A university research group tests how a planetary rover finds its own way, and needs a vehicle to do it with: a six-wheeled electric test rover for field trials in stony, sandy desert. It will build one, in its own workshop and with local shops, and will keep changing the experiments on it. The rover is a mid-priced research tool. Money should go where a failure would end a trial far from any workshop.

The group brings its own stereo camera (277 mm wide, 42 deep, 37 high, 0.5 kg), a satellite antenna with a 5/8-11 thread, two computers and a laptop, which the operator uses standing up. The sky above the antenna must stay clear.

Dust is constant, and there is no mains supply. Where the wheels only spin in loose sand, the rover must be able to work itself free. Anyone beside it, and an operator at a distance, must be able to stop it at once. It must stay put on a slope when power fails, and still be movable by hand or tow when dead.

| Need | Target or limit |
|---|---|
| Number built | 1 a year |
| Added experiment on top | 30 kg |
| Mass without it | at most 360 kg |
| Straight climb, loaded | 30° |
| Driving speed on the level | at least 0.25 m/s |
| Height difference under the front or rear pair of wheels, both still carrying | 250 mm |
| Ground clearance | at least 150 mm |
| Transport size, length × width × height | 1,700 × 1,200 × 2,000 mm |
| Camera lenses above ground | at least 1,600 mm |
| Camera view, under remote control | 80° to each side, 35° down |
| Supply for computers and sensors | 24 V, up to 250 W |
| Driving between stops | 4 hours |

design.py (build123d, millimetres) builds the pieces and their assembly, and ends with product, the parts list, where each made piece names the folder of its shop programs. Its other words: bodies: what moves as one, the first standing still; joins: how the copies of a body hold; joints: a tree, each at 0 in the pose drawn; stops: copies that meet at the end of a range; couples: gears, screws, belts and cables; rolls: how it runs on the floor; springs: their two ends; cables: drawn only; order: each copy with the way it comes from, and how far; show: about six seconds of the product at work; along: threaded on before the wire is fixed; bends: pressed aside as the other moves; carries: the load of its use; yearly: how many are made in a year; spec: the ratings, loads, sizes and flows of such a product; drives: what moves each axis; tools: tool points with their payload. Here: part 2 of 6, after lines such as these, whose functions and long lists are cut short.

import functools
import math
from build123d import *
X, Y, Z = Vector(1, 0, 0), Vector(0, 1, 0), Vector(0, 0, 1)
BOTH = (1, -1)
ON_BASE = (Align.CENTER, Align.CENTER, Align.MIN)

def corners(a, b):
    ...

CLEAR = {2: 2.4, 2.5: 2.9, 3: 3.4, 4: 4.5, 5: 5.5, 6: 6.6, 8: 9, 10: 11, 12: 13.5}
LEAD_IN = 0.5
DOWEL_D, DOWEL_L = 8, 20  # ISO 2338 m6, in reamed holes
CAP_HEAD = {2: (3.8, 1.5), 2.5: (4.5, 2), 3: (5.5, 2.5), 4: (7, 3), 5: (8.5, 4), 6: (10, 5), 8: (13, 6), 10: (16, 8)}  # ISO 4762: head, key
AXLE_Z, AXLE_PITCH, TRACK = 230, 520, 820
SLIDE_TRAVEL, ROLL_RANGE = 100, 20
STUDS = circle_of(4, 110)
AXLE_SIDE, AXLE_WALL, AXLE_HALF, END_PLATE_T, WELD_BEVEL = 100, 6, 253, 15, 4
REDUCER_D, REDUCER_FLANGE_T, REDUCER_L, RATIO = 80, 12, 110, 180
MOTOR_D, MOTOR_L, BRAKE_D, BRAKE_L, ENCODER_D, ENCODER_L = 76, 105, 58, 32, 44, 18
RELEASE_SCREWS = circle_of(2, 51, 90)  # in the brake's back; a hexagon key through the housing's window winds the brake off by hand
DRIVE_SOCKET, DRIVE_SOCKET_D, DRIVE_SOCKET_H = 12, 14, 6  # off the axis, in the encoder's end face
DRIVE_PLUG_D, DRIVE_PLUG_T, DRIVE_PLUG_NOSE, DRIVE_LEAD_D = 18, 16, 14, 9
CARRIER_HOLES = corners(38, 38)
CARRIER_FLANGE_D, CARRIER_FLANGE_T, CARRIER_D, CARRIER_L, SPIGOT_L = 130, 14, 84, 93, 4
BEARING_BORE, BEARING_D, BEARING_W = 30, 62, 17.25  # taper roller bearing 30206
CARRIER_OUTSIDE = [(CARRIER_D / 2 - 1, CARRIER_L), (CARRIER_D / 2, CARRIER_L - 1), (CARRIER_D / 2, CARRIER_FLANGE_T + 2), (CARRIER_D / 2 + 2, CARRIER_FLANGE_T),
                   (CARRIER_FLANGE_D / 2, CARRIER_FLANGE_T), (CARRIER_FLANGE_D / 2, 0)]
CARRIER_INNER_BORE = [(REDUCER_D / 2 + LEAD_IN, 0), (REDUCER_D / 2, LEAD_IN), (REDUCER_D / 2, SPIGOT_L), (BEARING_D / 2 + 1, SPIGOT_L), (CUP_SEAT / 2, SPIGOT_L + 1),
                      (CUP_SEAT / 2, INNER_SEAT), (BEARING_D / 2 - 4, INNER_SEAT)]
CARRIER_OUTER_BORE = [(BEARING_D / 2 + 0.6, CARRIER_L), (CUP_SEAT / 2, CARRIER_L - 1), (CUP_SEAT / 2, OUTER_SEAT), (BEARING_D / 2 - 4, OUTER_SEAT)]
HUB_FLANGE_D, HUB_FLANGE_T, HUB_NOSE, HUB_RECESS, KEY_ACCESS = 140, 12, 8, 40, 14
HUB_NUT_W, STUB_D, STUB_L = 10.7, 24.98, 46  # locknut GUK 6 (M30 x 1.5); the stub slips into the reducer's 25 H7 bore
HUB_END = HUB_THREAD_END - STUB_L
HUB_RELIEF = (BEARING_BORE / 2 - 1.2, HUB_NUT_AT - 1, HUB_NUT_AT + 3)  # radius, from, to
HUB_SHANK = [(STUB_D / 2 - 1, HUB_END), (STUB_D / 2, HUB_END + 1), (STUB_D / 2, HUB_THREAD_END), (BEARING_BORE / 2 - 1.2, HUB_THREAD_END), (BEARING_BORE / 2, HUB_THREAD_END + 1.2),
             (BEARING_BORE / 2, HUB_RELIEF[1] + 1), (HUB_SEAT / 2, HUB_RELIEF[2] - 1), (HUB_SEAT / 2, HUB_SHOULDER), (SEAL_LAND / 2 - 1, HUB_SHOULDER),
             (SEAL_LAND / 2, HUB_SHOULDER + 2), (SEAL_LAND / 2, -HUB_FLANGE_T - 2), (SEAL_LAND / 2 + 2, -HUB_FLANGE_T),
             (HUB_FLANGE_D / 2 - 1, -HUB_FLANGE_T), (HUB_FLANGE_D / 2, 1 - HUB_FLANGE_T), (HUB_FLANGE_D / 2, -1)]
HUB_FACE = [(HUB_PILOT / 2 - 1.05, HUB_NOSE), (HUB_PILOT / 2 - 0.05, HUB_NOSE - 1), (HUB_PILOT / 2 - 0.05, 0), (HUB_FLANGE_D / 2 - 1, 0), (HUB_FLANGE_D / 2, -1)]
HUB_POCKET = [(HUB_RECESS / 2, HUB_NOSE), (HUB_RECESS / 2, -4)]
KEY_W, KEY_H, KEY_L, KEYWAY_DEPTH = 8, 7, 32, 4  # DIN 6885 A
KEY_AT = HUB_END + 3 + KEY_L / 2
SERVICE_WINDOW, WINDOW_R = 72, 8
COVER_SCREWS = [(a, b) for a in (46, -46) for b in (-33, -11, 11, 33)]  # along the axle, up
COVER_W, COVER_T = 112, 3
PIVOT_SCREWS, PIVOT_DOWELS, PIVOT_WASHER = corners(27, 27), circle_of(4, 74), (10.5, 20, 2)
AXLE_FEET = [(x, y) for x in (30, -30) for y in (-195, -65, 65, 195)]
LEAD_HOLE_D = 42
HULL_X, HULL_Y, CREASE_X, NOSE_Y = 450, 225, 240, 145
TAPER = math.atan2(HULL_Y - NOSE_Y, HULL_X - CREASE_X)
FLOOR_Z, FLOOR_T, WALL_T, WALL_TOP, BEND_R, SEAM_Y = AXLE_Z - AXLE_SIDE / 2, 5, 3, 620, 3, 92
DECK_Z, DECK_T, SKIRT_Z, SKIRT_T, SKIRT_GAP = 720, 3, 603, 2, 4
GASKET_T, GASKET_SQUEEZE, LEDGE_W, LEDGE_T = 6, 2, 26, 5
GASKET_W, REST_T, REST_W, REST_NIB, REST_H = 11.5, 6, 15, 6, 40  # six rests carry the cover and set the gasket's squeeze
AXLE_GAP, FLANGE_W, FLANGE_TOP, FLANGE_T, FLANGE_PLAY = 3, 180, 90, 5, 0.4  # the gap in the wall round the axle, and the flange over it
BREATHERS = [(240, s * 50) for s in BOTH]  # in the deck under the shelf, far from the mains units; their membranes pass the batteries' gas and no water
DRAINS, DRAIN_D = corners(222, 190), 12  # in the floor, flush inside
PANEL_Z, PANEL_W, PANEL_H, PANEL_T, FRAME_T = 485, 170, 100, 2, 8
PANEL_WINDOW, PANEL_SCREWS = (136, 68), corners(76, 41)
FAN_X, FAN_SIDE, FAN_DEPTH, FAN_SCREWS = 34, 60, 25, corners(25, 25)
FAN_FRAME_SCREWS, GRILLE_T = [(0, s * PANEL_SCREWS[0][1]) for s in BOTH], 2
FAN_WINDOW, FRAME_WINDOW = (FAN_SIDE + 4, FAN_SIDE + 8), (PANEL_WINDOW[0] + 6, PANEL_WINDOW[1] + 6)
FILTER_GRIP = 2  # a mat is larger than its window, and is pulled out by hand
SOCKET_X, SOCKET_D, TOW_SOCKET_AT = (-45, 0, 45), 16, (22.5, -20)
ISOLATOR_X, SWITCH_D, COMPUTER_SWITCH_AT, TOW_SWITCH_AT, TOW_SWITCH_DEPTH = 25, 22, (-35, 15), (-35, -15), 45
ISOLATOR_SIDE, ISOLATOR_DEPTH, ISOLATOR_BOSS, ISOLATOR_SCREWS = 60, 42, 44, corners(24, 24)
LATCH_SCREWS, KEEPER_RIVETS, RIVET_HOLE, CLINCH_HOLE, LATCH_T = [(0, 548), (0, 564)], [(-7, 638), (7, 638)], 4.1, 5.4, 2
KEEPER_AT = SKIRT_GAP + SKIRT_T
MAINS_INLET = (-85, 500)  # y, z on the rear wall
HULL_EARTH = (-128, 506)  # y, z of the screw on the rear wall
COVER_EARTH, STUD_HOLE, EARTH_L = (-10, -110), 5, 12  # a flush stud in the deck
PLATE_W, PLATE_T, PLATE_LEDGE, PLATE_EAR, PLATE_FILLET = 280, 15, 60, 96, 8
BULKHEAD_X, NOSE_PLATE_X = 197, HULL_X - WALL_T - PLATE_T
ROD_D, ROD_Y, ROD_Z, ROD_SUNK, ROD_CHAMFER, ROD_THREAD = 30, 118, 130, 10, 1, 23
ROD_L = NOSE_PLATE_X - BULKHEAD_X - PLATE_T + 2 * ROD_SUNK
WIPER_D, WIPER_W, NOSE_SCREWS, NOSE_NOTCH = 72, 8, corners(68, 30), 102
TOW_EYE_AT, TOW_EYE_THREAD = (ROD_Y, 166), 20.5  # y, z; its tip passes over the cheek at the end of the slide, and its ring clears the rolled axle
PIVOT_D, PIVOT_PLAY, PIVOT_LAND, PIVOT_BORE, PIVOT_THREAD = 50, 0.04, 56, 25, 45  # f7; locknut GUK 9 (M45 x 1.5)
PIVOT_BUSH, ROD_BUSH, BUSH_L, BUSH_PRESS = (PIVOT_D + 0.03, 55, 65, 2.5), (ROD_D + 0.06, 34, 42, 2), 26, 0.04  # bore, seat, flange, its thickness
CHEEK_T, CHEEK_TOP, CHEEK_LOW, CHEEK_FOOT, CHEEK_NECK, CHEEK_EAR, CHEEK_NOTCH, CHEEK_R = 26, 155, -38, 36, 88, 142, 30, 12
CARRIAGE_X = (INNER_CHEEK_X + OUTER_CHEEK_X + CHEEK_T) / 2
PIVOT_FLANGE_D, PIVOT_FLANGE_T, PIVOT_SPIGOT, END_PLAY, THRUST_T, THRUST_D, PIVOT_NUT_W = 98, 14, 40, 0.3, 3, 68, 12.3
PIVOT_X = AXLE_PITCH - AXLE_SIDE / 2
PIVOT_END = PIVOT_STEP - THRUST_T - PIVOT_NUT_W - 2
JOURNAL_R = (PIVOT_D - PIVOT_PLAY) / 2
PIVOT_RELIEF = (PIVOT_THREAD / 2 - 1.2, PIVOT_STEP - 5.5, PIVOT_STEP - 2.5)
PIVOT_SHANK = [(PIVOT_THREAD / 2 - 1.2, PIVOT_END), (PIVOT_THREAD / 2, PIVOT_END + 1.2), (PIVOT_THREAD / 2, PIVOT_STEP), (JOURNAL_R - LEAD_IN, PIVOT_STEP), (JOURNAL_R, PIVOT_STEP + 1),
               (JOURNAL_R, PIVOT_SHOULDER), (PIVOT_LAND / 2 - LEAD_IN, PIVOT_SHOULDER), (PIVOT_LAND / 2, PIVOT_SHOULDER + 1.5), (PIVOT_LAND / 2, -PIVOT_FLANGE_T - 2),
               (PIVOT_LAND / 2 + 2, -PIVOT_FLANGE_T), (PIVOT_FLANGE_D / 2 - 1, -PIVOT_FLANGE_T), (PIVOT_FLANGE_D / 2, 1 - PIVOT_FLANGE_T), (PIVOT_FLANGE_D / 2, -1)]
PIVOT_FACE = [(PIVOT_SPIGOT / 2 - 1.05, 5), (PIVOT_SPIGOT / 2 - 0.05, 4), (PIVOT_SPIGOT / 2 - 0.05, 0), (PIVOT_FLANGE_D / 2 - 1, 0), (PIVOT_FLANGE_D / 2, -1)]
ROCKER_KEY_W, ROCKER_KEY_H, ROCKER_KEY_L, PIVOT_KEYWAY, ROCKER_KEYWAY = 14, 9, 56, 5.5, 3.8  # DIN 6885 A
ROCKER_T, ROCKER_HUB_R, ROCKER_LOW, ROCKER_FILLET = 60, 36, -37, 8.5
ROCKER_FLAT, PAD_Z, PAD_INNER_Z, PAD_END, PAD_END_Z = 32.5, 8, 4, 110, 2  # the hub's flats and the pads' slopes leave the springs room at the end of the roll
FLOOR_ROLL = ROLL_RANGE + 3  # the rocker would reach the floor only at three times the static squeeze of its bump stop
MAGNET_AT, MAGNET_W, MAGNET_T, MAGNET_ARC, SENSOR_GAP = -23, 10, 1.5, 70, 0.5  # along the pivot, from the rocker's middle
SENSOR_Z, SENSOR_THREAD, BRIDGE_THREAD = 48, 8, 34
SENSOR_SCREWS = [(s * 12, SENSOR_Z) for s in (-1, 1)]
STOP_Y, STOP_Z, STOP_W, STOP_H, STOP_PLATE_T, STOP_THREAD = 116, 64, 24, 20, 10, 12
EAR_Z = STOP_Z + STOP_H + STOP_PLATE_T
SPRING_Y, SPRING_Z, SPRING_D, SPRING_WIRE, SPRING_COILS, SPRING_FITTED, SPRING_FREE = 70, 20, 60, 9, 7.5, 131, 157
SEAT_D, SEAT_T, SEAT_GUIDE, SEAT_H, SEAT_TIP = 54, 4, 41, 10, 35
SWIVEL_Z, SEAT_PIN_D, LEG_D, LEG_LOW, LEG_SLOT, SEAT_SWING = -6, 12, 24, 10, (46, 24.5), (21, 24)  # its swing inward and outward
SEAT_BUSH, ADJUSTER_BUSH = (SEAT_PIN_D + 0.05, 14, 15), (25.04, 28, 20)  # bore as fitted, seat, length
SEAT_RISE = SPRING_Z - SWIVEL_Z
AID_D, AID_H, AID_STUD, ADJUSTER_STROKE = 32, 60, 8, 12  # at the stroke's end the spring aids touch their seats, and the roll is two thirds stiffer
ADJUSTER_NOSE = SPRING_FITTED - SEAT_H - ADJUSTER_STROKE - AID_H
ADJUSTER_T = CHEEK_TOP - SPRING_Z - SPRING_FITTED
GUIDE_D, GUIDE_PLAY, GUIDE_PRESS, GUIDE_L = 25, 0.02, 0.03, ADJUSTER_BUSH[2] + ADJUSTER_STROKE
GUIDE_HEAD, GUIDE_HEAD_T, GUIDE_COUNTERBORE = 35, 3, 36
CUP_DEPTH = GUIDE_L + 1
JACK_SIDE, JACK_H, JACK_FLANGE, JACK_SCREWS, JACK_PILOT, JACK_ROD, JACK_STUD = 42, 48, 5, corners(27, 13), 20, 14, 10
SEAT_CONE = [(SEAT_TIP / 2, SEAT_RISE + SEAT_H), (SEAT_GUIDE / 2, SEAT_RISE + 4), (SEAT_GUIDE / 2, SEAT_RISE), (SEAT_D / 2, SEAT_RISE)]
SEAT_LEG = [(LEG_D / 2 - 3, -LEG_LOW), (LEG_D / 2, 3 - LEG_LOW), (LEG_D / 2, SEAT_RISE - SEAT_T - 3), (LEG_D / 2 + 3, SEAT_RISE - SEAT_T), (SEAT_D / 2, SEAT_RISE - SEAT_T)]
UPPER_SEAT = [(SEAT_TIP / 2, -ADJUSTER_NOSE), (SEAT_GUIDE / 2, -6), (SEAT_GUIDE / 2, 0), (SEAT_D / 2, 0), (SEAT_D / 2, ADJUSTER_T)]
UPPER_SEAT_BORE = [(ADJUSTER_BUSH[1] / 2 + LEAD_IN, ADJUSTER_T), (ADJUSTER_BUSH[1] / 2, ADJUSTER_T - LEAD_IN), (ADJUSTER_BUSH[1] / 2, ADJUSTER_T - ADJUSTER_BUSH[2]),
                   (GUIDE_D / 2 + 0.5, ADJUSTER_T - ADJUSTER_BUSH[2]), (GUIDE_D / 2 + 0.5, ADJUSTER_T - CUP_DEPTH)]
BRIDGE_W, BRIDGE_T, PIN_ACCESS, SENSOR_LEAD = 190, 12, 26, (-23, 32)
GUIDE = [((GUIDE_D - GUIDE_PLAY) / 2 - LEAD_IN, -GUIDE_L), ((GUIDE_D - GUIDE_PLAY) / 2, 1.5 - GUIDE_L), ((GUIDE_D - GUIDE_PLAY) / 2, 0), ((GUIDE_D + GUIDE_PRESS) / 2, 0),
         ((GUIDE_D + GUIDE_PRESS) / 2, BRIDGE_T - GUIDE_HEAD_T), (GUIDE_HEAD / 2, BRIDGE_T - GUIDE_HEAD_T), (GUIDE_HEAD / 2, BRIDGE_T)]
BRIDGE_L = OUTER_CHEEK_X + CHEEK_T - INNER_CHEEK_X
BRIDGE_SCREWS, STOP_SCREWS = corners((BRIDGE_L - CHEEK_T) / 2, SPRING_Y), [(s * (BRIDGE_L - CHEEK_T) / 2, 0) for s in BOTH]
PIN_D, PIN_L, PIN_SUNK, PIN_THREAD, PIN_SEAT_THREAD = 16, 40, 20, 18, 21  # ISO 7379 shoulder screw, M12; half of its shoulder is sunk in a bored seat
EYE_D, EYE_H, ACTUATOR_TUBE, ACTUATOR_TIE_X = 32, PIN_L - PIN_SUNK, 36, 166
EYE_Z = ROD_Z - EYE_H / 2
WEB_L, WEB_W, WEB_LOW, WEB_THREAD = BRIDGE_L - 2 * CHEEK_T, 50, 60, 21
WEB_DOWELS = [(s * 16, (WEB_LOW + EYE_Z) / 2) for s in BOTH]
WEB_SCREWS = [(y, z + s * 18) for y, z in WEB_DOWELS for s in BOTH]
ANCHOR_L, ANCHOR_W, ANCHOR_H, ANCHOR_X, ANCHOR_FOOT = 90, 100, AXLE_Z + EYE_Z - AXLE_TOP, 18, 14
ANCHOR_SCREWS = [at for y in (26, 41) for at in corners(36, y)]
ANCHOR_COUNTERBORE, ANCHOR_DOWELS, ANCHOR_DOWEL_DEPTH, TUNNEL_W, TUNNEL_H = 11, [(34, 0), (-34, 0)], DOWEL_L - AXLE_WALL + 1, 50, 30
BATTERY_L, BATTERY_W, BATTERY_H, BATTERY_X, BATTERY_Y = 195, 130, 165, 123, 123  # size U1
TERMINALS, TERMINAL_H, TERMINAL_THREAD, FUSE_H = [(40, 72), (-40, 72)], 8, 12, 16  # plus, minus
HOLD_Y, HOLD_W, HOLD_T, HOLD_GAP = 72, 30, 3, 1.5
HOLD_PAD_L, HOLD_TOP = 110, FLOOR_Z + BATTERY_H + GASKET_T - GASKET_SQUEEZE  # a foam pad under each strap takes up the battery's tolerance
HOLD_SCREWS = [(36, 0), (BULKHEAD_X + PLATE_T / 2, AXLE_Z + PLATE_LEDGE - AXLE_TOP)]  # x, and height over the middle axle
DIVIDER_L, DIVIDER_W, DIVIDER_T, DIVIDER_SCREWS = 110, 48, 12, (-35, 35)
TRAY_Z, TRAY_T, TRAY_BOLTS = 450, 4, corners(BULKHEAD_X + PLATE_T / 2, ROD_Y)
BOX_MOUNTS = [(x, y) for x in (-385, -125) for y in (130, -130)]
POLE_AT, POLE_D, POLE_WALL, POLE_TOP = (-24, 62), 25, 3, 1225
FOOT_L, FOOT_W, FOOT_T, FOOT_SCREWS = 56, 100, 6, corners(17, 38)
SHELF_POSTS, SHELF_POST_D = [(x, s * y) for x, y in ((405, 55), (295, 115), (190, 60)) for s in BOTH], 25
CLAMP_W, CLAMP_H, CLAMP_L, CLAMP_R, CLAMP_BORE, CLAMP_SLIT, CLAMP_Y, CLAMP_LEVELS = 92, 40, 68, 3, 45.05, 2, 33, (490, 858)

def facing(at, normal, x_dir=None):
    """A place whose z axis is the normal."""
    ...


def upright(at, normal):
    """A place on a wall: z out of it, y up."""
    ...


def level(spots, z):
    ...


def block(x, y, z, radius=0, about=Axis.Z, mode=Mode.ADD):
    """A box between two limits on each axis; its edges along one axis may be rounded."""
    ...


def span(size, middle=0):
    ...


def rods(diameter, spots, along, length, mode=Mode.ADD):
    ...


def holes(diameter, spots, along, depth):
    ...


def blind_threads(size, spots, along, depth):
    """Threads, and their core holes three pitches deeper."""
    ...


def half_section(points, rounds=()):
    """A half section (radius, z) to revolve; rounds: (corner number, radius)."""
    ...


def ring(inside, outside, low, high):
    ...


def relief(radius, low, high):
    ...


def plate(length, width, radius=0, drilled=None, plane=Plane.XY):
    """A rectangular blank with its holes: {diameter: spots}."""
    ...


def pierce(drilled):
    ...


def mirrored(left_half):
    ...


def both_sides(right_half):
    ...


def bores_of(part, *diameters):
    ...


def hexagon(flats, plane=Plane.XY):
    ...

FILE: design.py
def make_hub_shaft():
    with BuildPart() as part:
        revolve(half_section([(0, HUB_END), *HUB_SHANK, *HUB_FACE[-2::-1], *HUB_POCKET, (0, HUB_POCKET[-1][1])]), Axis.Z)
        relief(*HUB_RELIEF)
        holes(10, level(STUDS, 0), -Z, HUB_FLANGE_T)
        holes(KEY_ACCESS, level(CARRIER_HOLES, 0), -Z, HUB_FLANGE_T)  # a key reaches the carrier's screws through these
        with BuildSketch(Plane((0, STUB_D / 2 - KEYWAY_DEPTH, KEY_AT), x_dir=Z, z_dir=Y)):
            SlotOverall(KEY_L, KEY_W)
        extrude(amount=KEY_H, mode=Mode.SUBTRACT)
    return part.part


def make_hub_carrier():
    with BuildPart() as part:
        revolve(half_section([*CARRIER_OUTSIDE, *CARRIER_INNER_BORE, *reversed(CARRIER_OUTER_BORE)]), Axis.Z)
        Box(AXLE_SIDE, AXLE_SIDE, CARRIER_L, align=ON_BASE, mode=Mode.INTERSECT)
        holes(CLEAR[8], level(CARRIER_HOLES, 0), Z, CARRIER_FLANGE_T)
    return part.part


def make_bearing_cup():
    """z = 0 is the cup's back, which lies on the carrier's shoulder."""
    with BuildPart() as part:
        revolve(half_section([(25.5, 0), (BEARING_D / 2 - 1, 0), (BEARING_D / 2, 1), (BEARING_D / 2, 14), (29, 14)]), Axis.Z)
    return part.part


def make_bearing_cone():
    """Inner ring, rollers and cage as one."""
    with BuildPart() as part:
        revolve(half_section([(BEARING_BORE / 2, 1.25), (19, 1.25), (19, 2), (25.96, 2), (28.96, 14), (22, 15.5), (22, BEARING_W), (BEARING_BORE / 2 + 1, BEARING_W),
              (BEARING_BORE / 2, BEARING_W - 1)]), Axis.Z)
    return part.part


def make_reducer_case():
    with BuildPart() as part:
        rods(CARRIER_FLANGE_D, [(0, 0, 0)], -Z, REDUCER_FLANGE_T)
        block(span(AXLE_SIDE), span(AXLE_SIDE), (-REDUCER_FLANGE_T, 0), mode=Mode.INTERSECT)
        rods(REDUCER_D - 0.04, [(0, 0, SPIGOT_L - LEAD_IN)], -Z, REDUCER_L + SPIGOT_L - LEAD_IN)
        revolve(half_section([(0, 5), (24, 5), (24, -42), (33, -42), (33, -102), (6, -102), (6, -REDUCER_L), (0, -REDUCER_L)]), Axis.Z, mode=Mode.SUBTRACT)
        holes(CLEAR[8], level(CARRIER_HOLES, 0), -Z, REDUCER_FLANGE_T)
    return part.part


def make_reducer_output():
    """The hollow output shaft with the planet carriers of the three stages."""
    with BuildPart() as part:
        revolve(half_section([(13, 2), (23.95, 2), (23.95, -42.1), (32, -42.1), (32, -60), (14, -60), (14, -63), (32, -63), (32, -81), (14, -81), (14, -84), (32, -84), (32, -101.9),
                              (7.05, -101.9), (7.05, -85), (0, -85), (0, -38), (12.5, -38), (12.5, 1.5)]), Axis.Z)
        block(span(KEY_W + 0.04), (0, 15.8), (-38, 2), mode=Mode.SUBTRACT)
    return part.part


def make_sun_pinion():
    with BuildPart() as part:
        revolve(ring(10, 14, 0, 16), Axis.Z)
    return part.part


def make_motor_stator():
    with BuildPart() as part:
        revolve(half_section([(5.03, 0), (MOTOR_D / 2, 0), (MOTOR_D / 2, -MOTOR_L), (5.03, -MOTOR_L), (5.03, 10 - MOTOR_L), (33, 10 - MOTOR_L), (33, -74), (26, -74), (26, -14), (33, -14),
                              (33, -10), (5.03, -10)]), Axis.Z)
    return part.part


def make_motor_rotor():
    tail = -MOTOR_L - BRAKE_L - ENCODER_L + 5
    with BuildPart() as part:
        revolve(half_section([(0, 24), (5, 24), (5, -10.1), (8, -10.1), (8, -14), (25.4, -14), (25.4, -74), (14, -78), (14, -92), (8, -92), (8, 10.1 - MOTOR_L), (5, 10.1 - MOTOR_L), (5, tail + 4),
                              (17, tail + 4), (17, tail + 3), (5, tail + 3), (5, tail), (0, tail)]), Axis.Z)  # shaft, armature, commutator and code wheel
    return part.part


def make_brake_magnet():
    with BuildPart() as part:
        revolve(half_section([(6, 0), (BRAKE_D / 2, 0), (BRAKE_D / 2, -BRAKE_L), (6, -BRAKE_L), (6, -9.2), (25, -9.2), (25, -3.8), (6, -3.8)]), Axis.Z)
        heads = level(RELEASE_SCREWS, -BRAKE_L)
        rods(CAP_HEAD[3][0], heads, -Z, 3)
        with BuildSketch(Plane.XY.offset(-BRAKE_L - 3)), Locations(*RELEASE_SCREWS):
            RegularPolygon(CAP_HEAD[3][1] / 2, 6, major_radius=False)
        extrude(amount=2, mode=Mode.SUBTRACT)
    return part.part


def make_brake_disc():
    with BuildPart() as part:
        revolve(ring(10, 48, -9, -4), Axis.Z)
    return part.part


def make_encoder():
    with BuildPart() as part:
        revolve(half_section([(6, 0), (ENCODER_D / 2, 0), (ENCODER_D / 2, -ENCODER_L), (0, -ENCODER_L), (0, 3 - ENCODER_L), (19, 3 - ENCODER_L), (19, -4), (6, -4)]), Axis.Z)
        rods(DRIVE_SOCKET_D, [(DRIVE_SOCKET, 0, -ENCODER_L)], -Z, DRIVE_SOCKET_H)
        block(span(2, DRIVE_SOCKET + DRIVE_SOCKET_D / 2 - 0.5), span(3), (-ENCODER_L - DRIVE_SOCKET_H, -ENCODER_L), mode=Mode.SUBTRACT)  # the socket's keyway
    return part.part


def make_drive_plug():
    """An angled plug for a drive's motor, brake and encoder; its lead leaves along x, and its keyed insert can be set in quarter turns."""
    with BuildPart() as part:
        rods(DRIVE_PLUG_D, [(0, 0, 0)], -Z, DRIVE_PLUG_T)
        rods(DRIVE_LEAD_D + 4, [(0, 0, -DRIVE_PLUG_T / 2 - 0.5)], X, DRIVE_PLUG_NOSE)
        holes(DRIVE_SOCKET_D, [(0, 0, 0)], -Z, DRIVE_SOCKET_H)
    return part.part


# ================================================================ Axle housings; y along the axle, the pivot on the -x side
def axle_section():
    with BuildSketch(Plane.XZ) as sketch:
        Rectangle(AXLE_SIDE, AXLE_SIDE)
        Rectangle(AXLE_SIDE - 2 * AXLE_WALL, AXLE_SIDE - 2 * AXLE_WALL, mode=Mode.SUBTRACT)
    return sketch.sketch


def service_window():
    """The drives' plugs are reached through it."""
    return plate(SERVICE_WINDOW, SERVICE_WINDOW, WINDOW_R, plane=Plane.YZ.offset(AXLE_SIDE / 2))


def make_end_axle_tube():
    face = AXLE_SIDE / 2
    with BuildPart() as part:
        extrude(axle_section(), AXLE_HALF, both=True)
        extrude(service_window(), -AXLE_WALL, mode=Mode.SUBTRACT)
        holes(6, [(face, y, z) for y, z in COVER_SCREWS], -X, AXLE_WALL)
        holes(PIVOT_SPIGOT, [(-face, 0, 0)], X, AXLE_WALL)
        chamfer(min(bores_of(part, PIVOT_SPIGOT), key=lambda e: e.arc_center.X), LEAD_IN)
        holes(CLEAR[10], [(-face, y, z) for y, z in PIVOT_SCREWS], X, AXLE_WALL)
        holes(DOWEL_D, [(-face, y, z) for y, z in PIVOT_DOWELS], X, AXLE_WALL)
    return part.part


MIDDLE_AXLE_TOP_THREADS = [*ANCHOR_SCREWS, *corners(HOLD_SCREWS[0][0], HOLD_Y)]


def make_middle_axle_tube():
    face = AXLE_SIDE / 2
    with BuildPart() as part:
        extrude(axle_section(), AXLE_HALF, both=True)
        holes(6, level(AXLE_FEET, -face), Z, AXLE_WALL)
        holes(6, level(MIDDLE_AXLE_TOP_THREADS, face), -Z, AXLE_WALL)
        holes(DOWEL_D, level(ANCHOR_DOWELS, face), -Z, AXLE_WALL)
        holes(LEAD_HOLE_D, [(0, 0, face)], -Z, AXLE_WALL)
        extrude(service_window(), -AXLE_WALL, mode=Mode.SUBTRACT)
    return part.part


def make_axle_flange():
    """It is welded to three sides of the middle axle and to the hull's wall; the origin is on the axle's axis."""
    with BuildPart() as part:
        with BuildSketch() as blank:
            Polygon(*both_sides([(FLANGE_W / 2, FLOOR_Z - FLOOR_T - AXLE_Z), (FLANGE_W / 2, FLANGE_TOP)]), align=None)
            fillet(blank.vertices().group_by(Axis.Y)[-1], 30)
            with Locations((0, AXLE_SIDE / 2)):
                Rectangle(AXLE_SIDE + FLANGE_PLAY, AXLE_SIDE + FLOOR_T, align=(Align.CENTER, Align.MAX), mode=Mode.SUBTRACT)
        extrude(amount=FLANGE_T, dir=Z)
    return part.part


def make_axle_end_plate():
    """The weld fills the bevel round its back, and is dressed flush."""
    with BuildPart() as part:
        extrude(plate(AXLE_SIDE, AXLE_SIDE, drilled={REDUCER_D: [(0, 0)], 8: CARRIER_HOLES}), END_PLATE_T)
        chamfer([e for e in bores_of(part, REDUCER_D) if e.arc_center.Z > 0], LEAD_IN)
        chamfer(part.faces().sort_by(Axis.Z)[0].outer_wire().edges(), WELD_BEVEL)
    return part.part


def make_service_cover():
    """It is bedded on liquid gasket, as are the flanges of the drives, the pivots and the rack."""
    with BuildPart() as part:
        extrude(plate(COVER_W, AXLE_SIDE - 8, 6, {CLEAR[6]: COVER_SCREWS}), COVER_T)
    return part.part


# ================================================================ Slide and roll pivot; z along the pivot, y up
KEY_SEATS = [facing((0, s * (JOURNAL_R - PIVOT_KEYWAY), CARRIAGE_X - PIVOT_X), s * Y, Z) for s in BOTH]


def make_pivot():
    with BuildPart() as part:
        nose = PIVOT_FACE[0][1]
        revolve(half_section([(PIVOT_BORE / 2, PIVOT_END), *PIVOT_SHANK, *PIVOT_FACE[-2::-1], (PIVOT_BORE / 2, nose)]), Axis.Z)
        relief(*PIVOT_RELIEF)
        holes(10, level(PIVOT_SCREWS, 0), -Z, PIVOT_FLANGE_T)
        holes(DOWEL_D, level(PIVOT_DOWELS, 0), -Z, PIVOT_FLANGE_T)
        with BuildSketch(*[Plane(seat) for seat in KEY_SEATS]):
            SlotOverall(ROCKER_KEY_L, ROCKER_KEY_W)
        extrude(amount=ROCKER_KEY_H, mode=Mode.SUBTRACT)
    return part.part


def make_pivot_sleeve():
    """It keeps the leads off the edge of the pivot's bore."""
    r = PIVOT_BORE / 2
    with BuildPart() as part:
        revolve(half_section([(r - 1.5, -10), (r, -10), (r + 0.2, -9), (r + 0.2, 0), (r + 3, 0), (r + 3, 1.5), (r - 0.5, 1.5), (r - 1.5, 0.5)]), Axis.Z)
    return part.part


def make_thrust_washer():
    with BuildPart() as part:
        revolve(ring(PIVOT_THREAD + 0.5, THRUST_D, 0, THRUST_T), Axis.Z)
    return part.part


def make_guide_rod():
    with BuildPart() as part:
        Cylinder(ROD_D / 2, ROD_L, align=ON_BASE)
        chamfer(part.edges().filter_by(GeomType.CIRCLE), ROD_CHAMFER)
        blind_threads(10, [(0, 0, 0)], Z, ROD_THREAD)
        blind_threads(10, [(0, 0, ROD_L)], -Z, ROD_THREAD)
    return part.part


ROD_SPOTS, ROD_SEAT = [(s * ROD_Y, ROD_Z) for s in BOTH], ROD_D - 0.02
PLATE_EDGE_THREADS = [(size, [(s * y, z, PLATE_T / 2) for s in BOTH], along, depth)
                      for size, y, z, along, depth in ((6, HOLD_Y, PLATE_LEDGE, -Y, 14), (6, ROD_Y, TRAY_Z - AXLE_Z, -Y, 14), (8, ROD_Y, FLOOR_Z - AXLE_Z, Y, 18))]


def make_slide_plate():
    """Its ears hold the rods, and those of the inner plates carry the electronics tray. The outer plates are bedded on liquid gasket."""
    top = TRAY_Z - AXLE_Z
    with BuildPart() as part:
        with BuildSketch() as outline:
            Polygon(*both_sides([(PLATE_W / 2, FLOOR_Z - AXLE_Z), (PLATE_W / 2, top), (PLATE_EAR, top), (PLATE_EAR, PLATE_LEDGE)]), align=None)
            fillet(outline.vertices().group_by(Axis.Y)[1], PLATE_FILLET)
            pierce({WIPER_D: [(0, 0)], CLEAR[10]: ROD_SPOTS, 8: NOSE_SCREWS, 12: [(s * TOW_EYE_AT[0], TOW_EYE_AT[1]) for s in BOTH]})
        extrude(amount=PLATE_T, dir=Z)
        holes(ROD_SEAT, level(ROD_SPOTS, PLATE_T), -Z, ROD_SUNK)
        chamfer([e for e in bores_of(part, WIPER_D, ROD_SEAT) if e.arc_center.Z > ROD_SUNK], LEAD_IN)
        for size, spots, along, depth in PLATE_EDGE_THREADS:
            blind_threads(size, spots, along, depth)
    return part.part


def make_tow_eye():
    """Its collar bears on z = 0, and its eye opens along x."""
    with BuildPart() as part:
        revolve(half_section([(0, -TOW_EYE_THREAD), (6, -TOW_EYE_THREAD), (6, 0), (15, 0), (15, 3), (9, 9), (0, 9)]), Axis.Z)
        with Locations(facing((0, 0, 28), X)):
            Torus(21, 6)
    return part.part


CHEEK_EDGE_THREADS = [(8, [(s * SPRING_Y, CHEEK_TOP, CHEEK_T / 2) for s in BOTH], -Y, BRIDGE_THREAD), (6, [(s * STOP_Y, EAR_Z, CHEEK_T / 2) for s in BOTH], Y, STOP_THREAD)]


def make_cheek():
    """The actuator's rod lies in its notch."""
    with BuildPart() as part:
        with BuildSketch() as outline:
            Polygon(*both_sides([(CHEEK_FOOT, CHEEK_LOW), (CHEEK_NECK, EAR_Z), (CHEEK_EAR, EAR_Z), (CHEEK_EAR, CHEEK_TOP)]), align=None)
            fillet(outline.vertices(), CHEEK_R)
            with Locations((0, CHEEK_TOP)):
                SlotCenterToCenter(2 * (CHEEK_TOP - ROD_Z), CHEEK_NOTCH, rotation=90, mode=Mode.SUBTRACT)
            pierce({PIVOT_BUSH[1]: [(0, 0)], ROD_BUSH[1]: ROD_SPOTS, CLEAR[8]: WEB_SCREWS, DOWEL_D: WEB_DOWELS})
        extrude(amount=CHEEK_T, dir=Z)
        chamfer([e for e in bores_of(part, PIVOT_BUSH[1], ROD_BUSH[1]) if e.arc_center.Z > 0], LEAD_IN)
        for size, spots, along, depth in CHEEK_EDGE_THREADS:
            blind_threads(size, spots, along, depth)
        blind_threads(3, level(SENSOR_SCREWS, 0), Z, SENSOR_THREAD)
    return part.part


def pin_seats(spots, z):
    """Seats for the actuators' pins: the shoulder fits the bore, so that the thread takes no bending."""
    holes(PIN_D, level(spots, z), -Z, PIN_SUNK)
    blind_threads(12, level(spots, z - PIN_SUNK), -Z, PIN_SEAT_THREAD)


def make_carriage_web():
    """x runs along the pivot, and z = 0 is the pivot's axis."""
    with BuildPart() as part:
        block(span(WEB_L), span(WEB_W), (WEB_LOW, EYE_Z))
        pin_seats([(0, 0)], EYE_Z)
        chamfer(max(bores_of(part, PIN_D), key=lambda e: e.arc_center.Z), LEAD_IN)
        for s in BOTH:
            blind_threads(8, [(s * WEB_L / 2, y, z) for y, z in WEB_SCREWS], -s * X, WEB_THREAD)
        holes(DOWEL_D, [(WEB_L / 2, y, z) for y, z in WEB_DOWELS], -X, WEB_L)  # right through, so that both cheeks' dowels lie in line
    return part.part


def rolled(y, z, angle):
    """The place on the rocker that comes to (y, z) when it has rolled by the angle."""
    return tuple(Vector(y, z).rotate(Axis.Z, -angle))[:2]


SEAT_PINS = [(s * SPRING_Y, SWIVEL_Z) for s in BOTH]
# A set screw holds each pin: its place on the pin's axis, and its way out, square to the rocker's underside
PIN_LOCKS = [(Vector(y, z, (ROCKER_T + LEG_SLOT[1]) / 4), -Y.rotate(Axis.Z, math.copysign(FLOOR_ROLL, y))) for y, z in SEAT_PINS]


def make_rocker():
    """Its tips lie flat on the bump stops at the end of the roll, and its underside slopes to clear the hull's floor. The spring seats' legs swing in its slots."""
    inner, outer = (rolled(STOP_Y + s * STOP_W / 2, STOP_Z, ROLL_RANGE) for s in (-1, 1))
    slope, floor = math.tan(math.radians(FLOOR_ROLL)), (FLOOR_Z - AXLE_Z) / math.cos(math.radians(FLOOR_ROLL))
    roll = math.radians(ROLL_RANGE)
    root, shoulder = ((ROCKER_FLAT - PAD_INNER_Z * math.sin(roll)) / math.cos(roll), PAD_INNER_Z), rolled(ROCKER_FLAT, math.sqrt(ROCKER_HUB_R**2 - ROCKER_FLAT**2), -ROLL_RANGE)
    with BuildPart() as part:
        with BuildSketch() as outline:
            with BuildLine():
                half = [(0, ROCKER_LOW), ((ROCKER_LOW - floor) / slope, ROCKER_LOW), (outer[0], floor + slope * outer[0]), outer, inner, (PAD_END, PAD_END_Z), (SPRING_Y, PAD_Z), root, shoulder]
                for s in BOTH:
                    Polyline(*[(s * y, z) for y, z in half])
                ThreePointArc(shoulder, (0, ROCKER_HUB_R), (-shoulder[0], shoulder[1]))
            make_face()
            fillet([v for v in outline.vertices() if min(abs(v.Y - z) for z in (PAD_INNER_Z, PAD_END_Z)) < 0.01], ROCKER_FILLET)
            pierce({PIVOT_D: [(0, 0)], SEAT_PIN_D: SEAT_PINS})
        extrude(amount=ROCKER_T / 2, both=True)
        chamfer([e for e in bores_of(part, PIVOT_D, SEAT_PIN_D) if e.arc_center.Z > 0], LEAD_IN)
        block(span(ROCKER_KEY_W), span(PIVOT_D + 2 * ROCKER_KEYWAY), span(ROCKER_T), mode=Mode.SUBTRACT)
        holes(8, [(0, ROCKER_LOW, 0)], Y, -ROCKER_LOW)  # set screw, on the lower key
        for at, out in PIN_LOCKS:
            holes(6, [at], out, -ROCKER_LOW)
        with BuildSketch(Plane.XZ.offset(-PAD_Z)), Locations(*[(y, 0) for y, _ in SEAT_PINS]):
            SlotOverall(*LEG_SLOT)
        extrude(amount=PAD_Z - ROCKER_LOW, mode=Mode.SUBTRACT)
    return part.part


def make_sensor_magnet():
    """A flexible strip on a steel backing, as it lies on the rocker's hub."""
    with BuildPart() as part:
        revolve(Rot(0, 0, 90 - MAGNET_ARC / 2) * ring(2 * ROCKER_HUB_R, 2 * (ROCKER_HUB_R + MAGNET_T), *span(MAGNET_W)), Axis.Z, MAGNET_ARC)
    return part.part


def make_bump_stop():
    """It hangs from its plate, whose top is z = 0."""
    with BuildPart() as part:
        block(span(ROCKER_T), span(STOP_W), (-STOP_PLATE_T - STOP_H, -STOP_PLATE_T), 2)
    return part.part


def make_bump_stop_plate():
    with BuildPart() as part:
        extrude(plate(BRIDGE_L, STOP_W, 2, {CLEAR[6]: STOP_SCREWS}), -STOP_PLATE_T)
    return part.part


def make_roll_sensor():
    with BuildPart() as part:
        extrude(plate(34, 16, 4, {CLEAR[3]: [(x, 0) for x, _ in SENSOR_SCREWS]}), 4)
        block(span(16), (ROCKER_HUB_R + MAGNET_T + SENSOR_GAP - SENSOR_Z, 8), (0, WEB_L / 2 + MAGNET_AT + MAGNET_W / 2 + 1), 2)
    return part.part


def make_spring_seat():
    """The lower seat; the origin is on its pin, which lies along x."""
    with BuildPart() as part:
        revolve(half_section([(0, -LEG_LOW), *SEAT_LEG, *reversed(SEAT_CONE), (0, SEAT_RISE + SEAT_H)]), Axis.Z)
        holes(SEAT_BUSH[1], [(-LEG_D / 2, 0, 0)], X, LEG_D)
    return part.part


def make_spring_adjuster():
    """The upper seat: a cup round its guide. The jack's rod screws into its floor from above, the spring aid from below."""
    with BuildPart() as part:
        revolve(half_section([(0, -ADJUSTER_NOSE), *UPPER_SEAT, *UPPER_SEAT_BORE, (0, ADJUSTER_T - CUP_DEPTH)]), Axis.Z)
        holes(8, [(0, 0, -ADJUSTER_NOSE)], Z, ADJUSTER_NOSE)
    return part.part


def make_seat_guide():
    """It is pressed into the bridge, whose underside is z = 0. Its bore centres the jack, which clamps its head."""
    with BuildPart() as part:
        revolve(half_section([(JACK_PILOT / 2, -GUIDE_L), *GUIDE, (JACK_PILOT / 2, BRIDGE_T)]), Axis.Z)
    return part.part


JACK_MOTOR = (0, JACK_SIDE / 2 + 52, JACK_H - 18)  # its end


def make_jack_case():
    """A worm-driven screw jack that moves one spring's seat; it stands on z = 0."""
    with BuildPart() as part:
        extrude(plate(2 * JACK_SCREWS[0][0] + 12, JACK_SIDE, 4, {CLEAR[5]: JACK_SCREWS}), JACK_FLANGE)
        block(span(JACK_SIDE), span(JACK_SIDE), (0, JACK_H), 5)
        rods(JACK_PILOT - 0.3, [(0, 0, 0)], -Z, BRIDGE_T - 2)
        rods(16, [JACK_MOTOR], -Y, JACK_MOTOR[1])
        rods(32, [JACK_MOTOR], -Y, 48)
        holes(JACK_ROD + 0.06, [(0, 0, -BRIDGE_T)], Z, BRIDGE_T + JACK_H - 6)
    return part.part


def make_jack_rod():
    with BuildPart() as part:
        Cylinder(JACK_ROD / 2, CUP_DEPTH + BRIDGE_T + JACK_H - 10, align=ON_BASE)
        rods(8, [(0, 0, 0)], -Z, JACK_STUD)
    return part.part


def make_roll_spring():
    with BuildPart() as part:
        revolve(ring(SPRING_D - 2 * SPRING_WIRE, SPRING_D, 0, SPRING_FITTED), Axis.Z)
    return part.part


def make_spring_aid():
    with BuildPart() as part:
        Cylinder(AID_D / 2, AID_H, align=ON_BASE)
        rods(8, [(0, 0, AID_H)], Z, AID_STUD)
    return part.part


ADJUSTER_SPOTS = [(0, SPRING_Y), (0, -SPRING_Y)]
JACK_BOLTS = [(x, middle + y) for _, middle in ADJUSTER_SPOTS for x, y in JACK_SCREWS]


def make_bridge():
    """Its bolts are long enough to start while the springs are free, and draw it down on them."""
    with BuildPart() as part:
        extrude(plate(BRIDGE_L, BRIDGE_W, 15, {CLEAR[8]: BRIDGE_SCREWS, GUIDE_D: ADJUSTER_SPOTS, 5: JACK_BOLTS, PIN_ACCESS: [(0, 0)], BRIDGE_T: [SENSOR_LEAD]}), BRIDGE_T)
        holes(GUIDE_COUNTERBORE, level(ADJUSTER_SPOTS, BRIDGE_T), -Z, GUIDE_HEAD_T)
        chamfer([e for e in bores_of(part, GUIDE_D) if e.arc_center.Z > 0], LEAD_IN)
    return part.part


ANCHOR_PINS = [(s * ANCHOR_X, 0) for s in BOTH]

def make_actuator_anchor():
    """The middle drives' leads leave through the tunnel between its feet."""
    with BuildPart() as part:
        Box(ANCHOR_L, ANCHOR_W, ANCHOR_H, align=ON_BASE)
        Box(TUNNEL_W, ANCHOR_W, TUNNEL_H, align=ON_BASE, mode=Mode.SUBTRACT)
        holes(CLEAR[6], level(ANCHOR_SCREWS, 0), Z, ANCHOR_FOOT)
        holes(ANCHOR_COUNTERBORE, level(ANCHOR_SCREWS, ANCHOR_H), -Z, ANCHOR_H - ANCHOR_FOOT)
        holes(DOWEL_D, level(ANCHOR_DOWELS, 0), Z, ANCHOR_DOWEL_DEPTH)
        pin_seats(ANCHOR_PINS, ANCHOR_H)
        chamfer([e for e in bores_of(part, PIN_D) if e.arc_center.Z > ANCHOR_H - 1], LEAD_IN)
    return part.part


ACTUATOR_L = CARRIAGE_X - ANCHOR_X


def make_actuator_case():
    """The origin is under its rear eye; x runs to the rod."""
    axis = EYE_H / 2
    with BuildPart() as part:
        block((-EYE_D / 2, 44), span(EYE_D), (0, EYE_H - 0.2), EYE_D / 2 - 1)
        block((30, 58), span(44), (axis - 20, axis + 63), 16, Axis.X)  # gear case
        rods(ACTUATOR_TUBE, [(58, 0, axis)], X, 134)
        rods(42, [(58, 0, axis + 41)], X, 70)  # motor
        holes(19.1, [(192, 0, axis)], -X, 134)
        holes(PIN_D + 0.05, [(0, 0, 0)], Z, EYE_H)
    return part.part


def make_actuator_rod():
    with BuildPart() as part:
        Cylinder(EYE_D / 2, EYE_H - 0.2, align=ON_BASE)
        rods(19, [(0, 0, EYE_H / 2)], -X, ACTUATOR_L - 58)
        holes(PIN_D + 0.05, [(0, 0, 0)], Z, EYE_H)
    return part.part


# ================================================================ Hull and cover
def hull_plan(grow=0, radius=0):
    """The hull's outline, moved outward by grow."""
    crease = (CREASE_X + grow * math.tan(TAPER / 2), HULL_Y + grow)
    nose = (HULL_X + grow, NOSE_Y + grow * math.tan(math.pi / 4 - TAPER / 2))
    with BuildSketch() as sketch:
        Polygon(*mirrored([nose, crease, (-crease[0], crease[1]), (-nose[0], nose[1])]), align=None)
        if radius:
            fillet(sketch.vertices(), radius)
    return sketch.sketch


def hull_band(inside, outside, radius):
    """A band round the hull; radius is that of its inside corners."""
    return hull_plan(outside, radius + outside - inside) - hull_plan(inside, radius)


def half_band(inside, thickness):
    """The left half of a wall, with the front face and a short return at the rear."""
    far = HULL_X + 50
    with BuildSketch() as sketch:
        add(hull_band(inside, inside + thickness, BEND_R))
        Polygon((far, -SEAM_Y), (far, far), (-far, far), (-far, SEAM_Y), (-CREASE_X, SEAM_Y), (CREASE_X, -SEAM_Y), align=None, mode=Mode.INTERSECT)
    return sketch.sketch


def facet(end, side, z=0):
    """The middle of a side face of the hull. end: 1 front, 0 middle, -1 rear; side: 1 left, -1 right."""
    if not end:
        return upright((0, side * HULL_Y, z), (0, side, 0))
    return upright((end * (HULL_X + CREASE_X) / 2, side * (HULL_Y + NOSE_Y) / 2, z), (end * math.sin(TAPER), side * math.cos(TAPER), 0))


def hull_wall(end_holes, with_fans=False):
    """A wall stands on z = 0. end_holes: {diameter: [(y, z above the ground)]} in its end face."""
    with BuildPart() as part:
        extrude(half_band(-WALL_T, WALL_T), WALL_TOP - FLOOR_Z, dir=Z)
        for end in (1, 0, -1):
            with BuildSketch(Plane(facet(end, 1, -FLOOR_Z))):
                with Locations((0, PANEL_Z)):
                    RectangleRounded(*PANEL_WINDOW, 4)
                    with Locations(*PANEL_SCREWS):
                        Circle(CLINCH_HOLE / 2)
                if end:
                    with Locations(*LATCH_SCREWS):
                        Circle(CLINCH_HOLE / 2)
                else:
                    with Locations((0, AXLE_Z)):
                        Rectangle(AXLE_SIDE + 2 * AXLE_GAP, AXLE_SIDE + 4 * AXLE_GAP)
                if with_fans and end == 1:
                    with Locations((0, PANEL_Z)), Locations(*FAN_FRAME_SCREWS):
                        Circle(CLINCH_HOLE / 2)
            extrude(amount=-WALL_T, mode=Mode.SUBTRACT)
        with BuildSketch(Plane.YZ.offset(HULL_X)):
            SlotCenterToCenter(2 * (AXLE_Z - FLOOR_Z), NOSE_NOTCH, rotation=90)  # the pivot's flange passes it, and the slide's outer plate shuts it
        extrude(amount=-WALL_T, mode=Mode.SUBTRACT)
        for end in BOTH:
            holes(CLEAR[10], [(end * HULL_X, ROD_Y, AXLE_Z + ROD_Z - FLOOR_Z)], -end * X, WALL_T)
        for diameter, spots in end_holes.items():
            holes(diameter, [(HULL_X, y, z - FLOOR_Z) for y, z in spots], -X, WALL_T)
        holes(CLEAR[8], [(HULL_X, y, AXLE_Z + z - FLOOR_Z) for y, z in NOSE_SCREWS], -X, WALL_T)
    return part.part


def make_left_wall():
    return hull_wall({CLEAR[8]: [(s * CLAMP_Y, CLAMP_LEVELS[0]) for s in BOTH], CLEAR[12]: [(TOW_EYE_AT[0], AXLE_Z + TOW_EYE_AT[1])]})


def make_right_wall():
    return hull_wall({SOCKET_D + 0.3: [(-MAINS_INLET[0], MAINS_INLET[1])], CLEAR[5]: [(-HULL_EARTH[0], HULL_EARTH[1])]}, with_fans=True)


PLATE_BOLTS = [(e * (x + PLATE_T / 2), e * s * ROD_Y) for e in BOTH for x in (BULKHEAD_X, NOSE_PLATE_X) for s in BOTH]
DIVIDER_BOLTS = [(e * BATTERY_X + x, 0) for e in BOTH for x in DIVIDER_SCREWS]


def make_hull_floor():
    with BuildPart() as part:
        with BuildSketch():
            add(hull_plan(0, BEND_R + WALL_T))
            pierce({CLEAR[6]: AXLE_FEET + DIVIDER_BOLTS, CLEAR[8]: PLATE_BOLTS, DRAIN_D: DRAINS})
        extrude(amount=FLOOR_T, dir=Z)
    return part.part


def make_cover_skirt():
    with BuildPart() as part:
        extrude(half_band(SKIRT_GAP, SKIRT_T), DECK_Z - DECK_T - SKIRT_Z, dir=Z)
        for end in BOTH:
            with BuildSketch(Plane(facet(end, 1, -SKIRT_Z))):
                with Locations(*KEEPER_RIVETS):
                    Circle(RIVET_HOLE / 2)
            extrude(amount=SKIRT_GAP + SKIRT_T, mode=Mode.SUBTRACT)
    return part.part


def make_cover_ledge():
    with BuildPart() as part:
        extrude(hull_plan(SKIRT_GAP, BEND_R) - hull_plan(SKIRT_GAP - LEDGE_W, BEND_R), LEDGE_T, dir=Z)
    return part.part


def make_cover_gasket():
    with BuildPart() as part:
        extrude(hull_plan(SKIRT_GAP - 0.5, BEND_R) - hull_plan(SKIRT_GAP - 0.5 - GASKET_W, BEND_R), GASKET_T, dir=Z)
    return part.part


def make_cover_rest():
    """x runs in from the wall; its nib, at y = 0, carries the cover's ledge inside the gasket."""
    step = -GASKET_T - 2
    with BuildPart() as part:
        with BuildSketch():
            Polygon((0, -REST_H), (REST_NIB, -REST_H), (REST_W, -REST_H / 2), (REST_W, 0), (REST_W - REST_NIB, 0), (REST_W - REST_NIB, step), (0, step), align=None)
        extrude(amount=REST_T / 2, both=True)
    return part.part


FOOT_BOLTS = [(POLE_AT[0] + x, POLE_AT[1] + y) for x, y in FOOT_SCREWS]


def make_deck():
    with BuildPart() as part:
        with BuildSketch():
            add(hull_plan(SKIRT_GAP + SKIRT_T, BEND_R + SKIRT_T))
            pierce({CLEAR[6]: BOX_MOUNTS + FOOT_BOLTS, CLEAR[8]: SHELF_POSTS, STUD_HOLE: [COVER_EARTH], SOCKET_D + 0.3: BREATHERS})
        extrude(amount=DECK_T, dir=Z)
    return part.part


def make_breather():
    """Air leaves by its bore and membrane, and down under the rim of its hood; the deck's face is z = 0."""
    with BuildPart() as part:
        revolve(half_section([(5, -10), (SOCKET_D / 2, -10), (SOCKET_D / 2, 0), (11, 0), (11, 3), (8, 3), (8, 15), (11, 15), (11, 7), (13, 7), (13, 17), (0, 18), (0, 15), (5, 15)], [(10, 1.5)]), Axis.Z)
        holes(4, [(-8, 0, 12)], X, 16)
    return part.part


def make_drain_plug():
    """Water leaves by its bore, past a non-return disc; the floor's underside is z = 0."""
    with BuildPart() as part:
        extrude(hexagon(17), 5)
        rods(DRAIN_D, [(0, 0, 0)], -Z, FLOOR_T)
        holes(6, [(0, 0, 3.5)], -Z, FLOOR_T + 3.5)
        holes(2, [(0, -8.5, 2)], Y, 17)
    return part.part


def make_latch():
    """A toggle latch, shut; y is up from the skirt's edge."""
    low, hook = LATCH_SCREWS[0][1] - SKIRT_Z - 8, KEEPER_RIVETS[0][1] - SKIRT_Z - 13
    with BuildPart() as part:
        block(span(20), (low, -6), (0, LATCH_T), 4)
        block(span(20), (low + 32, -6), (0, KEEPER_AT + 10), 4, Axis.X)
        block(span(14), (low + 30, -10), (KEEPER_AT + 6, KEEPER_AT + 13), 3, Axis.X)  # lever
        with BuildSketch(Plane.XY.offset(KEEPER_AT + 6)):
            with Locations((0, (hook + low + 42) / 2 + 1.5)):
                RectangleRounded(28, hook - low - 39, 6)
                RectangleRounded(22, hook - low - 45, 3, mode=Mode.SUBTRACT)  # loop
        extrude(amount=3)
        holes(CLEAR[4], [(x, z - SKIRT_Z, 0) for x, z in LATCH_SCREWS], Z, LATCH_T)
    return part.part


def make_latch_keeper():
    level_of = KEEPER_RIVETS[0][1] - SKIRT_Z
    with BuildPart() as part:
        block(span(26), (level_of - 8, level_of + 7), (0, LATCH_T), 3)
        block(span(12), (level_of - 17, level_of - 6), (0, LATCH_T))
        block(span(12), (level_of - 17, level_of - 13), (0, 11))
        block(span(12), (level_of - 17, level_of - 11), (9.2, 11))
        holes(RIVET_HOLE, [(x, level_of, 0) for x, _ in KEEPER_RIVETS], Z, LATCH_T)
    return part.part


def side_panel(drilled=None, radius=8):
    return plate(PANEL_W, PANEL_H, radius, {CLEAR[4]: PANEL_SCREWS, **(drilled or {})})


def make_panel_frame():
    with BuildPart() as part:
        extrude(side_panel(), FRAME_T)
        extrude(plate(*FRAME_WINDOW, 8), FRAME_T, mode=Mode.SUBTRACT)
    return part.part


FAN_WINDOWS = [(s * (FAN_X + 2), 0) for s in BOTH]


def make_fan_frame():
    with BuildPart() as part:
        with BuildSketch():
            add(side_panel({CLEAR[4]: PANEL_SCREWS + FAN_FRAME_SCREWS}, 2))
            with Locations(*FAN_WINDOWS):
                RectangleRounded(*FAN_WINDOW, 4, mode=Mode.SUBTRACT)
        extrude(amount=FRAME_T)
    return part.part


FAN_BOLTS = [(s * FAN_X + x, y) for s in BOTH for x, y in FAN_SCREWS]


def make_fan_panel():
    with BuildPart() as part:
        with BuildSketch(mode=Mode.PRIVATE) as guard:
            for radius in (26, 19, 12):
                Circle(radius + 2.4)
                Circle(radius - 2.4, mode=Mode.SUBTRACT)
            for turn in (45, -45):
                Rectangle(FAN_SIDE, 3, rotation=turn, mode=Mode.SUBTRACT)
        with BuildSketch():
            add(side_panel({CLEAR[4]: PANEL_SCREWS + FAN_FRAME_SCREWS + FAN_BOLTS}, 2))
            with Locations((FAN_X, 0), (-FAN_X, 0)):
                add(guard.sketch, mode=Mode.SUBTRACT)
        extrude(amount=PANEL_T)
    return part.part


def make_filter_mat(length, width, radius, thickness):
    with BuildPart() as part:
        extrude(plate(length + FILTER_GRIP, width + FILTER_GRIP, radius + FILTER_GRIP / 2), thickness)
    return part.part


def make_fan_grille():
    """It is pushed into the frame over a filter mat."""
    with BuildPart() as part:
        with BuildSketch():
            for side in (64, 53, 42):
                Rectangle(side, side, rotation=45)
                Rectangle(side - 5, side - 5, rotation=45, mode=Mode.SUBTRACT)
            Circle(13)
            Circle(10.5, mode=Mode.SUBTRACT)
            for turn in (45, -45):
                Rectangle(2 * FAN_SIDE, 2, rotation=turn)
            RectangleRounded(*FAN_WINDOW, 4, mode=Mode.INTERSECT)
            add(plate(*FAN_WINDOW, 4) - plate(FAN_WINDOW[0] - 5, FAN_WINDOW[1] - 5, 2))
        extrude(amount=GRILLE_T)
    return part.part


def make_blank_panel():
    with BuildPart() as part:
        extrude(side_panel(), PANEL_T)
    return part.part


def make_socket_panel():
    with BuildPart() as part:
        extrude(side_panel({SOCKET_D + 0.3: [(x, 0) for x in SOCKET_X] + [TOW_SOCKET_AT]}), PANEL_T)
    return part.part


def make_switch_panel():
    with BuildPart() as part:
        extrude(side_panel({ISOLATOR_BOSS + 1: [(ISOLATOR_X, 0)], CLEAR[4]: PANEL_SCREWS + [(ISOLATOR_X + x, y) for x, y in ISOLATOR_SCREWS],
                            SOCKET_D + 0.3: [COMPUTER_SWITCH_AT], SWITCH_D + 0.3: [TOW_SWITCH_AT]}), PANEL_T)
    return part.part


@functools.cache
def make_fan(side, screws_at, bore):
    """It draws in at z = 0, through a filter, so that air leaves by every gap and keeps the dust out."""
    with BuildPart() as part:
        extrude(plate(side, side, 4, {side - 3: [(0, 0)], bore: corners(screws_at, screws_at)}), -FAN_DEPTH)
        rods(0.42 * side, [(0, 0, -1)], -Z, FAN_DEPTH - 3)
        with Locations((0, 0, -2.5)), PolarLocations(side / 4, 4):
            Box(side / 2 - 1, 3, 3)
        with Locations((0, 0, -14)), PolarLocations(0.32 * side, 7):
            Box(0.26 * side, 0.24 * side, 1.2, rotation=(35, 0, 0))
    return part.part


def make_connector():
    """A keyed bulkhead socket with its plug; the panel's face is z = 0."""
    with BuildPart() as part:
        revolve(half_section([(0, -14), (SOCKET_D / 2, -14), (SOCKET_D / 2, 0), (11, 0), (11, 3), (8, 3), (8, 6), (10.5, 6), (10.5, 16), (8, 17), (8, 24), (5.5, 28), (0, 28)]), Axis.Z)
    return part.part


def make_tow_socket():
    """A bulkhead socket under its screwed cap; the panel's face is z = 0."""
    with BuildPart() as part:
        revolve(half_section([(0, -14), (SOCKET_D / 2, -14), (SOCKET_D / 2, 0), (11, 0), (11, 3), (9.5, 3), (9.5, 14), (0, 14)]), Axis.Z)
    return part.part


def make_push_switch():
    with BuildPart() as part:
        revolve(half_section([(0, -26), (6.5, -26), (6.5, -14), (SOCKET_D / 2, -14), (SOCKET_D / 2, 0), (10, 0), (10, 6), (7, 6), (7, 16), (0, 16)]), Axis.Z)
    return part.part


def make_tow_switch():
    """A key switch with its key drawn out; the panel's face is z = 0."""
    with BuildPart() as part:
        revolve(half_section([(0, -TOW_SWITCH_DEPTH), (10, -TOW_SWITCH_DEPTH), (10, -16), (SWITCH_D / 2, -16), (SWITCH_D / 2, 0), (14, 0), (14, 6), (9, 8), (9, 14), (0, 14)]), Axis.Z)
        block(span(2), span(8), (4, 14), mode=Mode.SUBTRACT)  # keyhole
    return part.part


def make_isolator():
    """The panel's back is z = 0."""
    with BuildPart() as part:
        block(span(ISOLATOR_SIDE), span(ISOLATOR_SIDE), (-ISOLATOR_DEPTH, 0), 6)
        revolve(half_section([(0, 0), (ISOLATOR_BOSS / 2, 0), (ISOLATOR_BOSS / 2, 8), (14, 12), (0, 12)]), Axis.Z)
        block(span(10), span(42), (11, 30), 4)
        holes(4, level(ISOLATOR_SCREWS, 0), -Z, 10)
    return part.part


def make_stop_button():
    with BuildPart() as part:
        revolve(half_section([(0, -36), (10, -36), (10, -16), (SWITCH_D / 2, -16), (SWITCH_D / 2, 0), (15, 0), (15, 8), (9, 8), (9, 14), (20, 14), (20, 24), (0, 26)], [(10, 5)]), Axis.Z)
    return part.part


# ================================================================ Batteries and electronics
def make_battery():
    with BuildPart() as part:
        block(span(BATTERY_W), span(BATTERY_L), (0, BATTERY_H), 5, Axis.Y)
        rods(16, level(TERMINALS, BATTERY_H), Z, TERMINAL_H)
        holes(6, level(TERMINALS, BATTERY_H + TERMINAL_H), -Z, TERMINAL_THREAD)
    return part.part


def make_terminal_fuse():
    with BuildPart() as part:
        extrude(hexagon(19), FUSE_H)
        rods(6, [(0, 0, 0)], -Z, TERMINAL_THREAD - 3)
        holes(6, [(0, 0, FUSE_H)], -Z, TERMINAL_THREAD)
    return part.part


def make_battery_pad():
    with BuildPart() as part:
        extrude(plate(HOLD_PAD_L, HOLD_W, 3), GASKET_T)
    return part.part
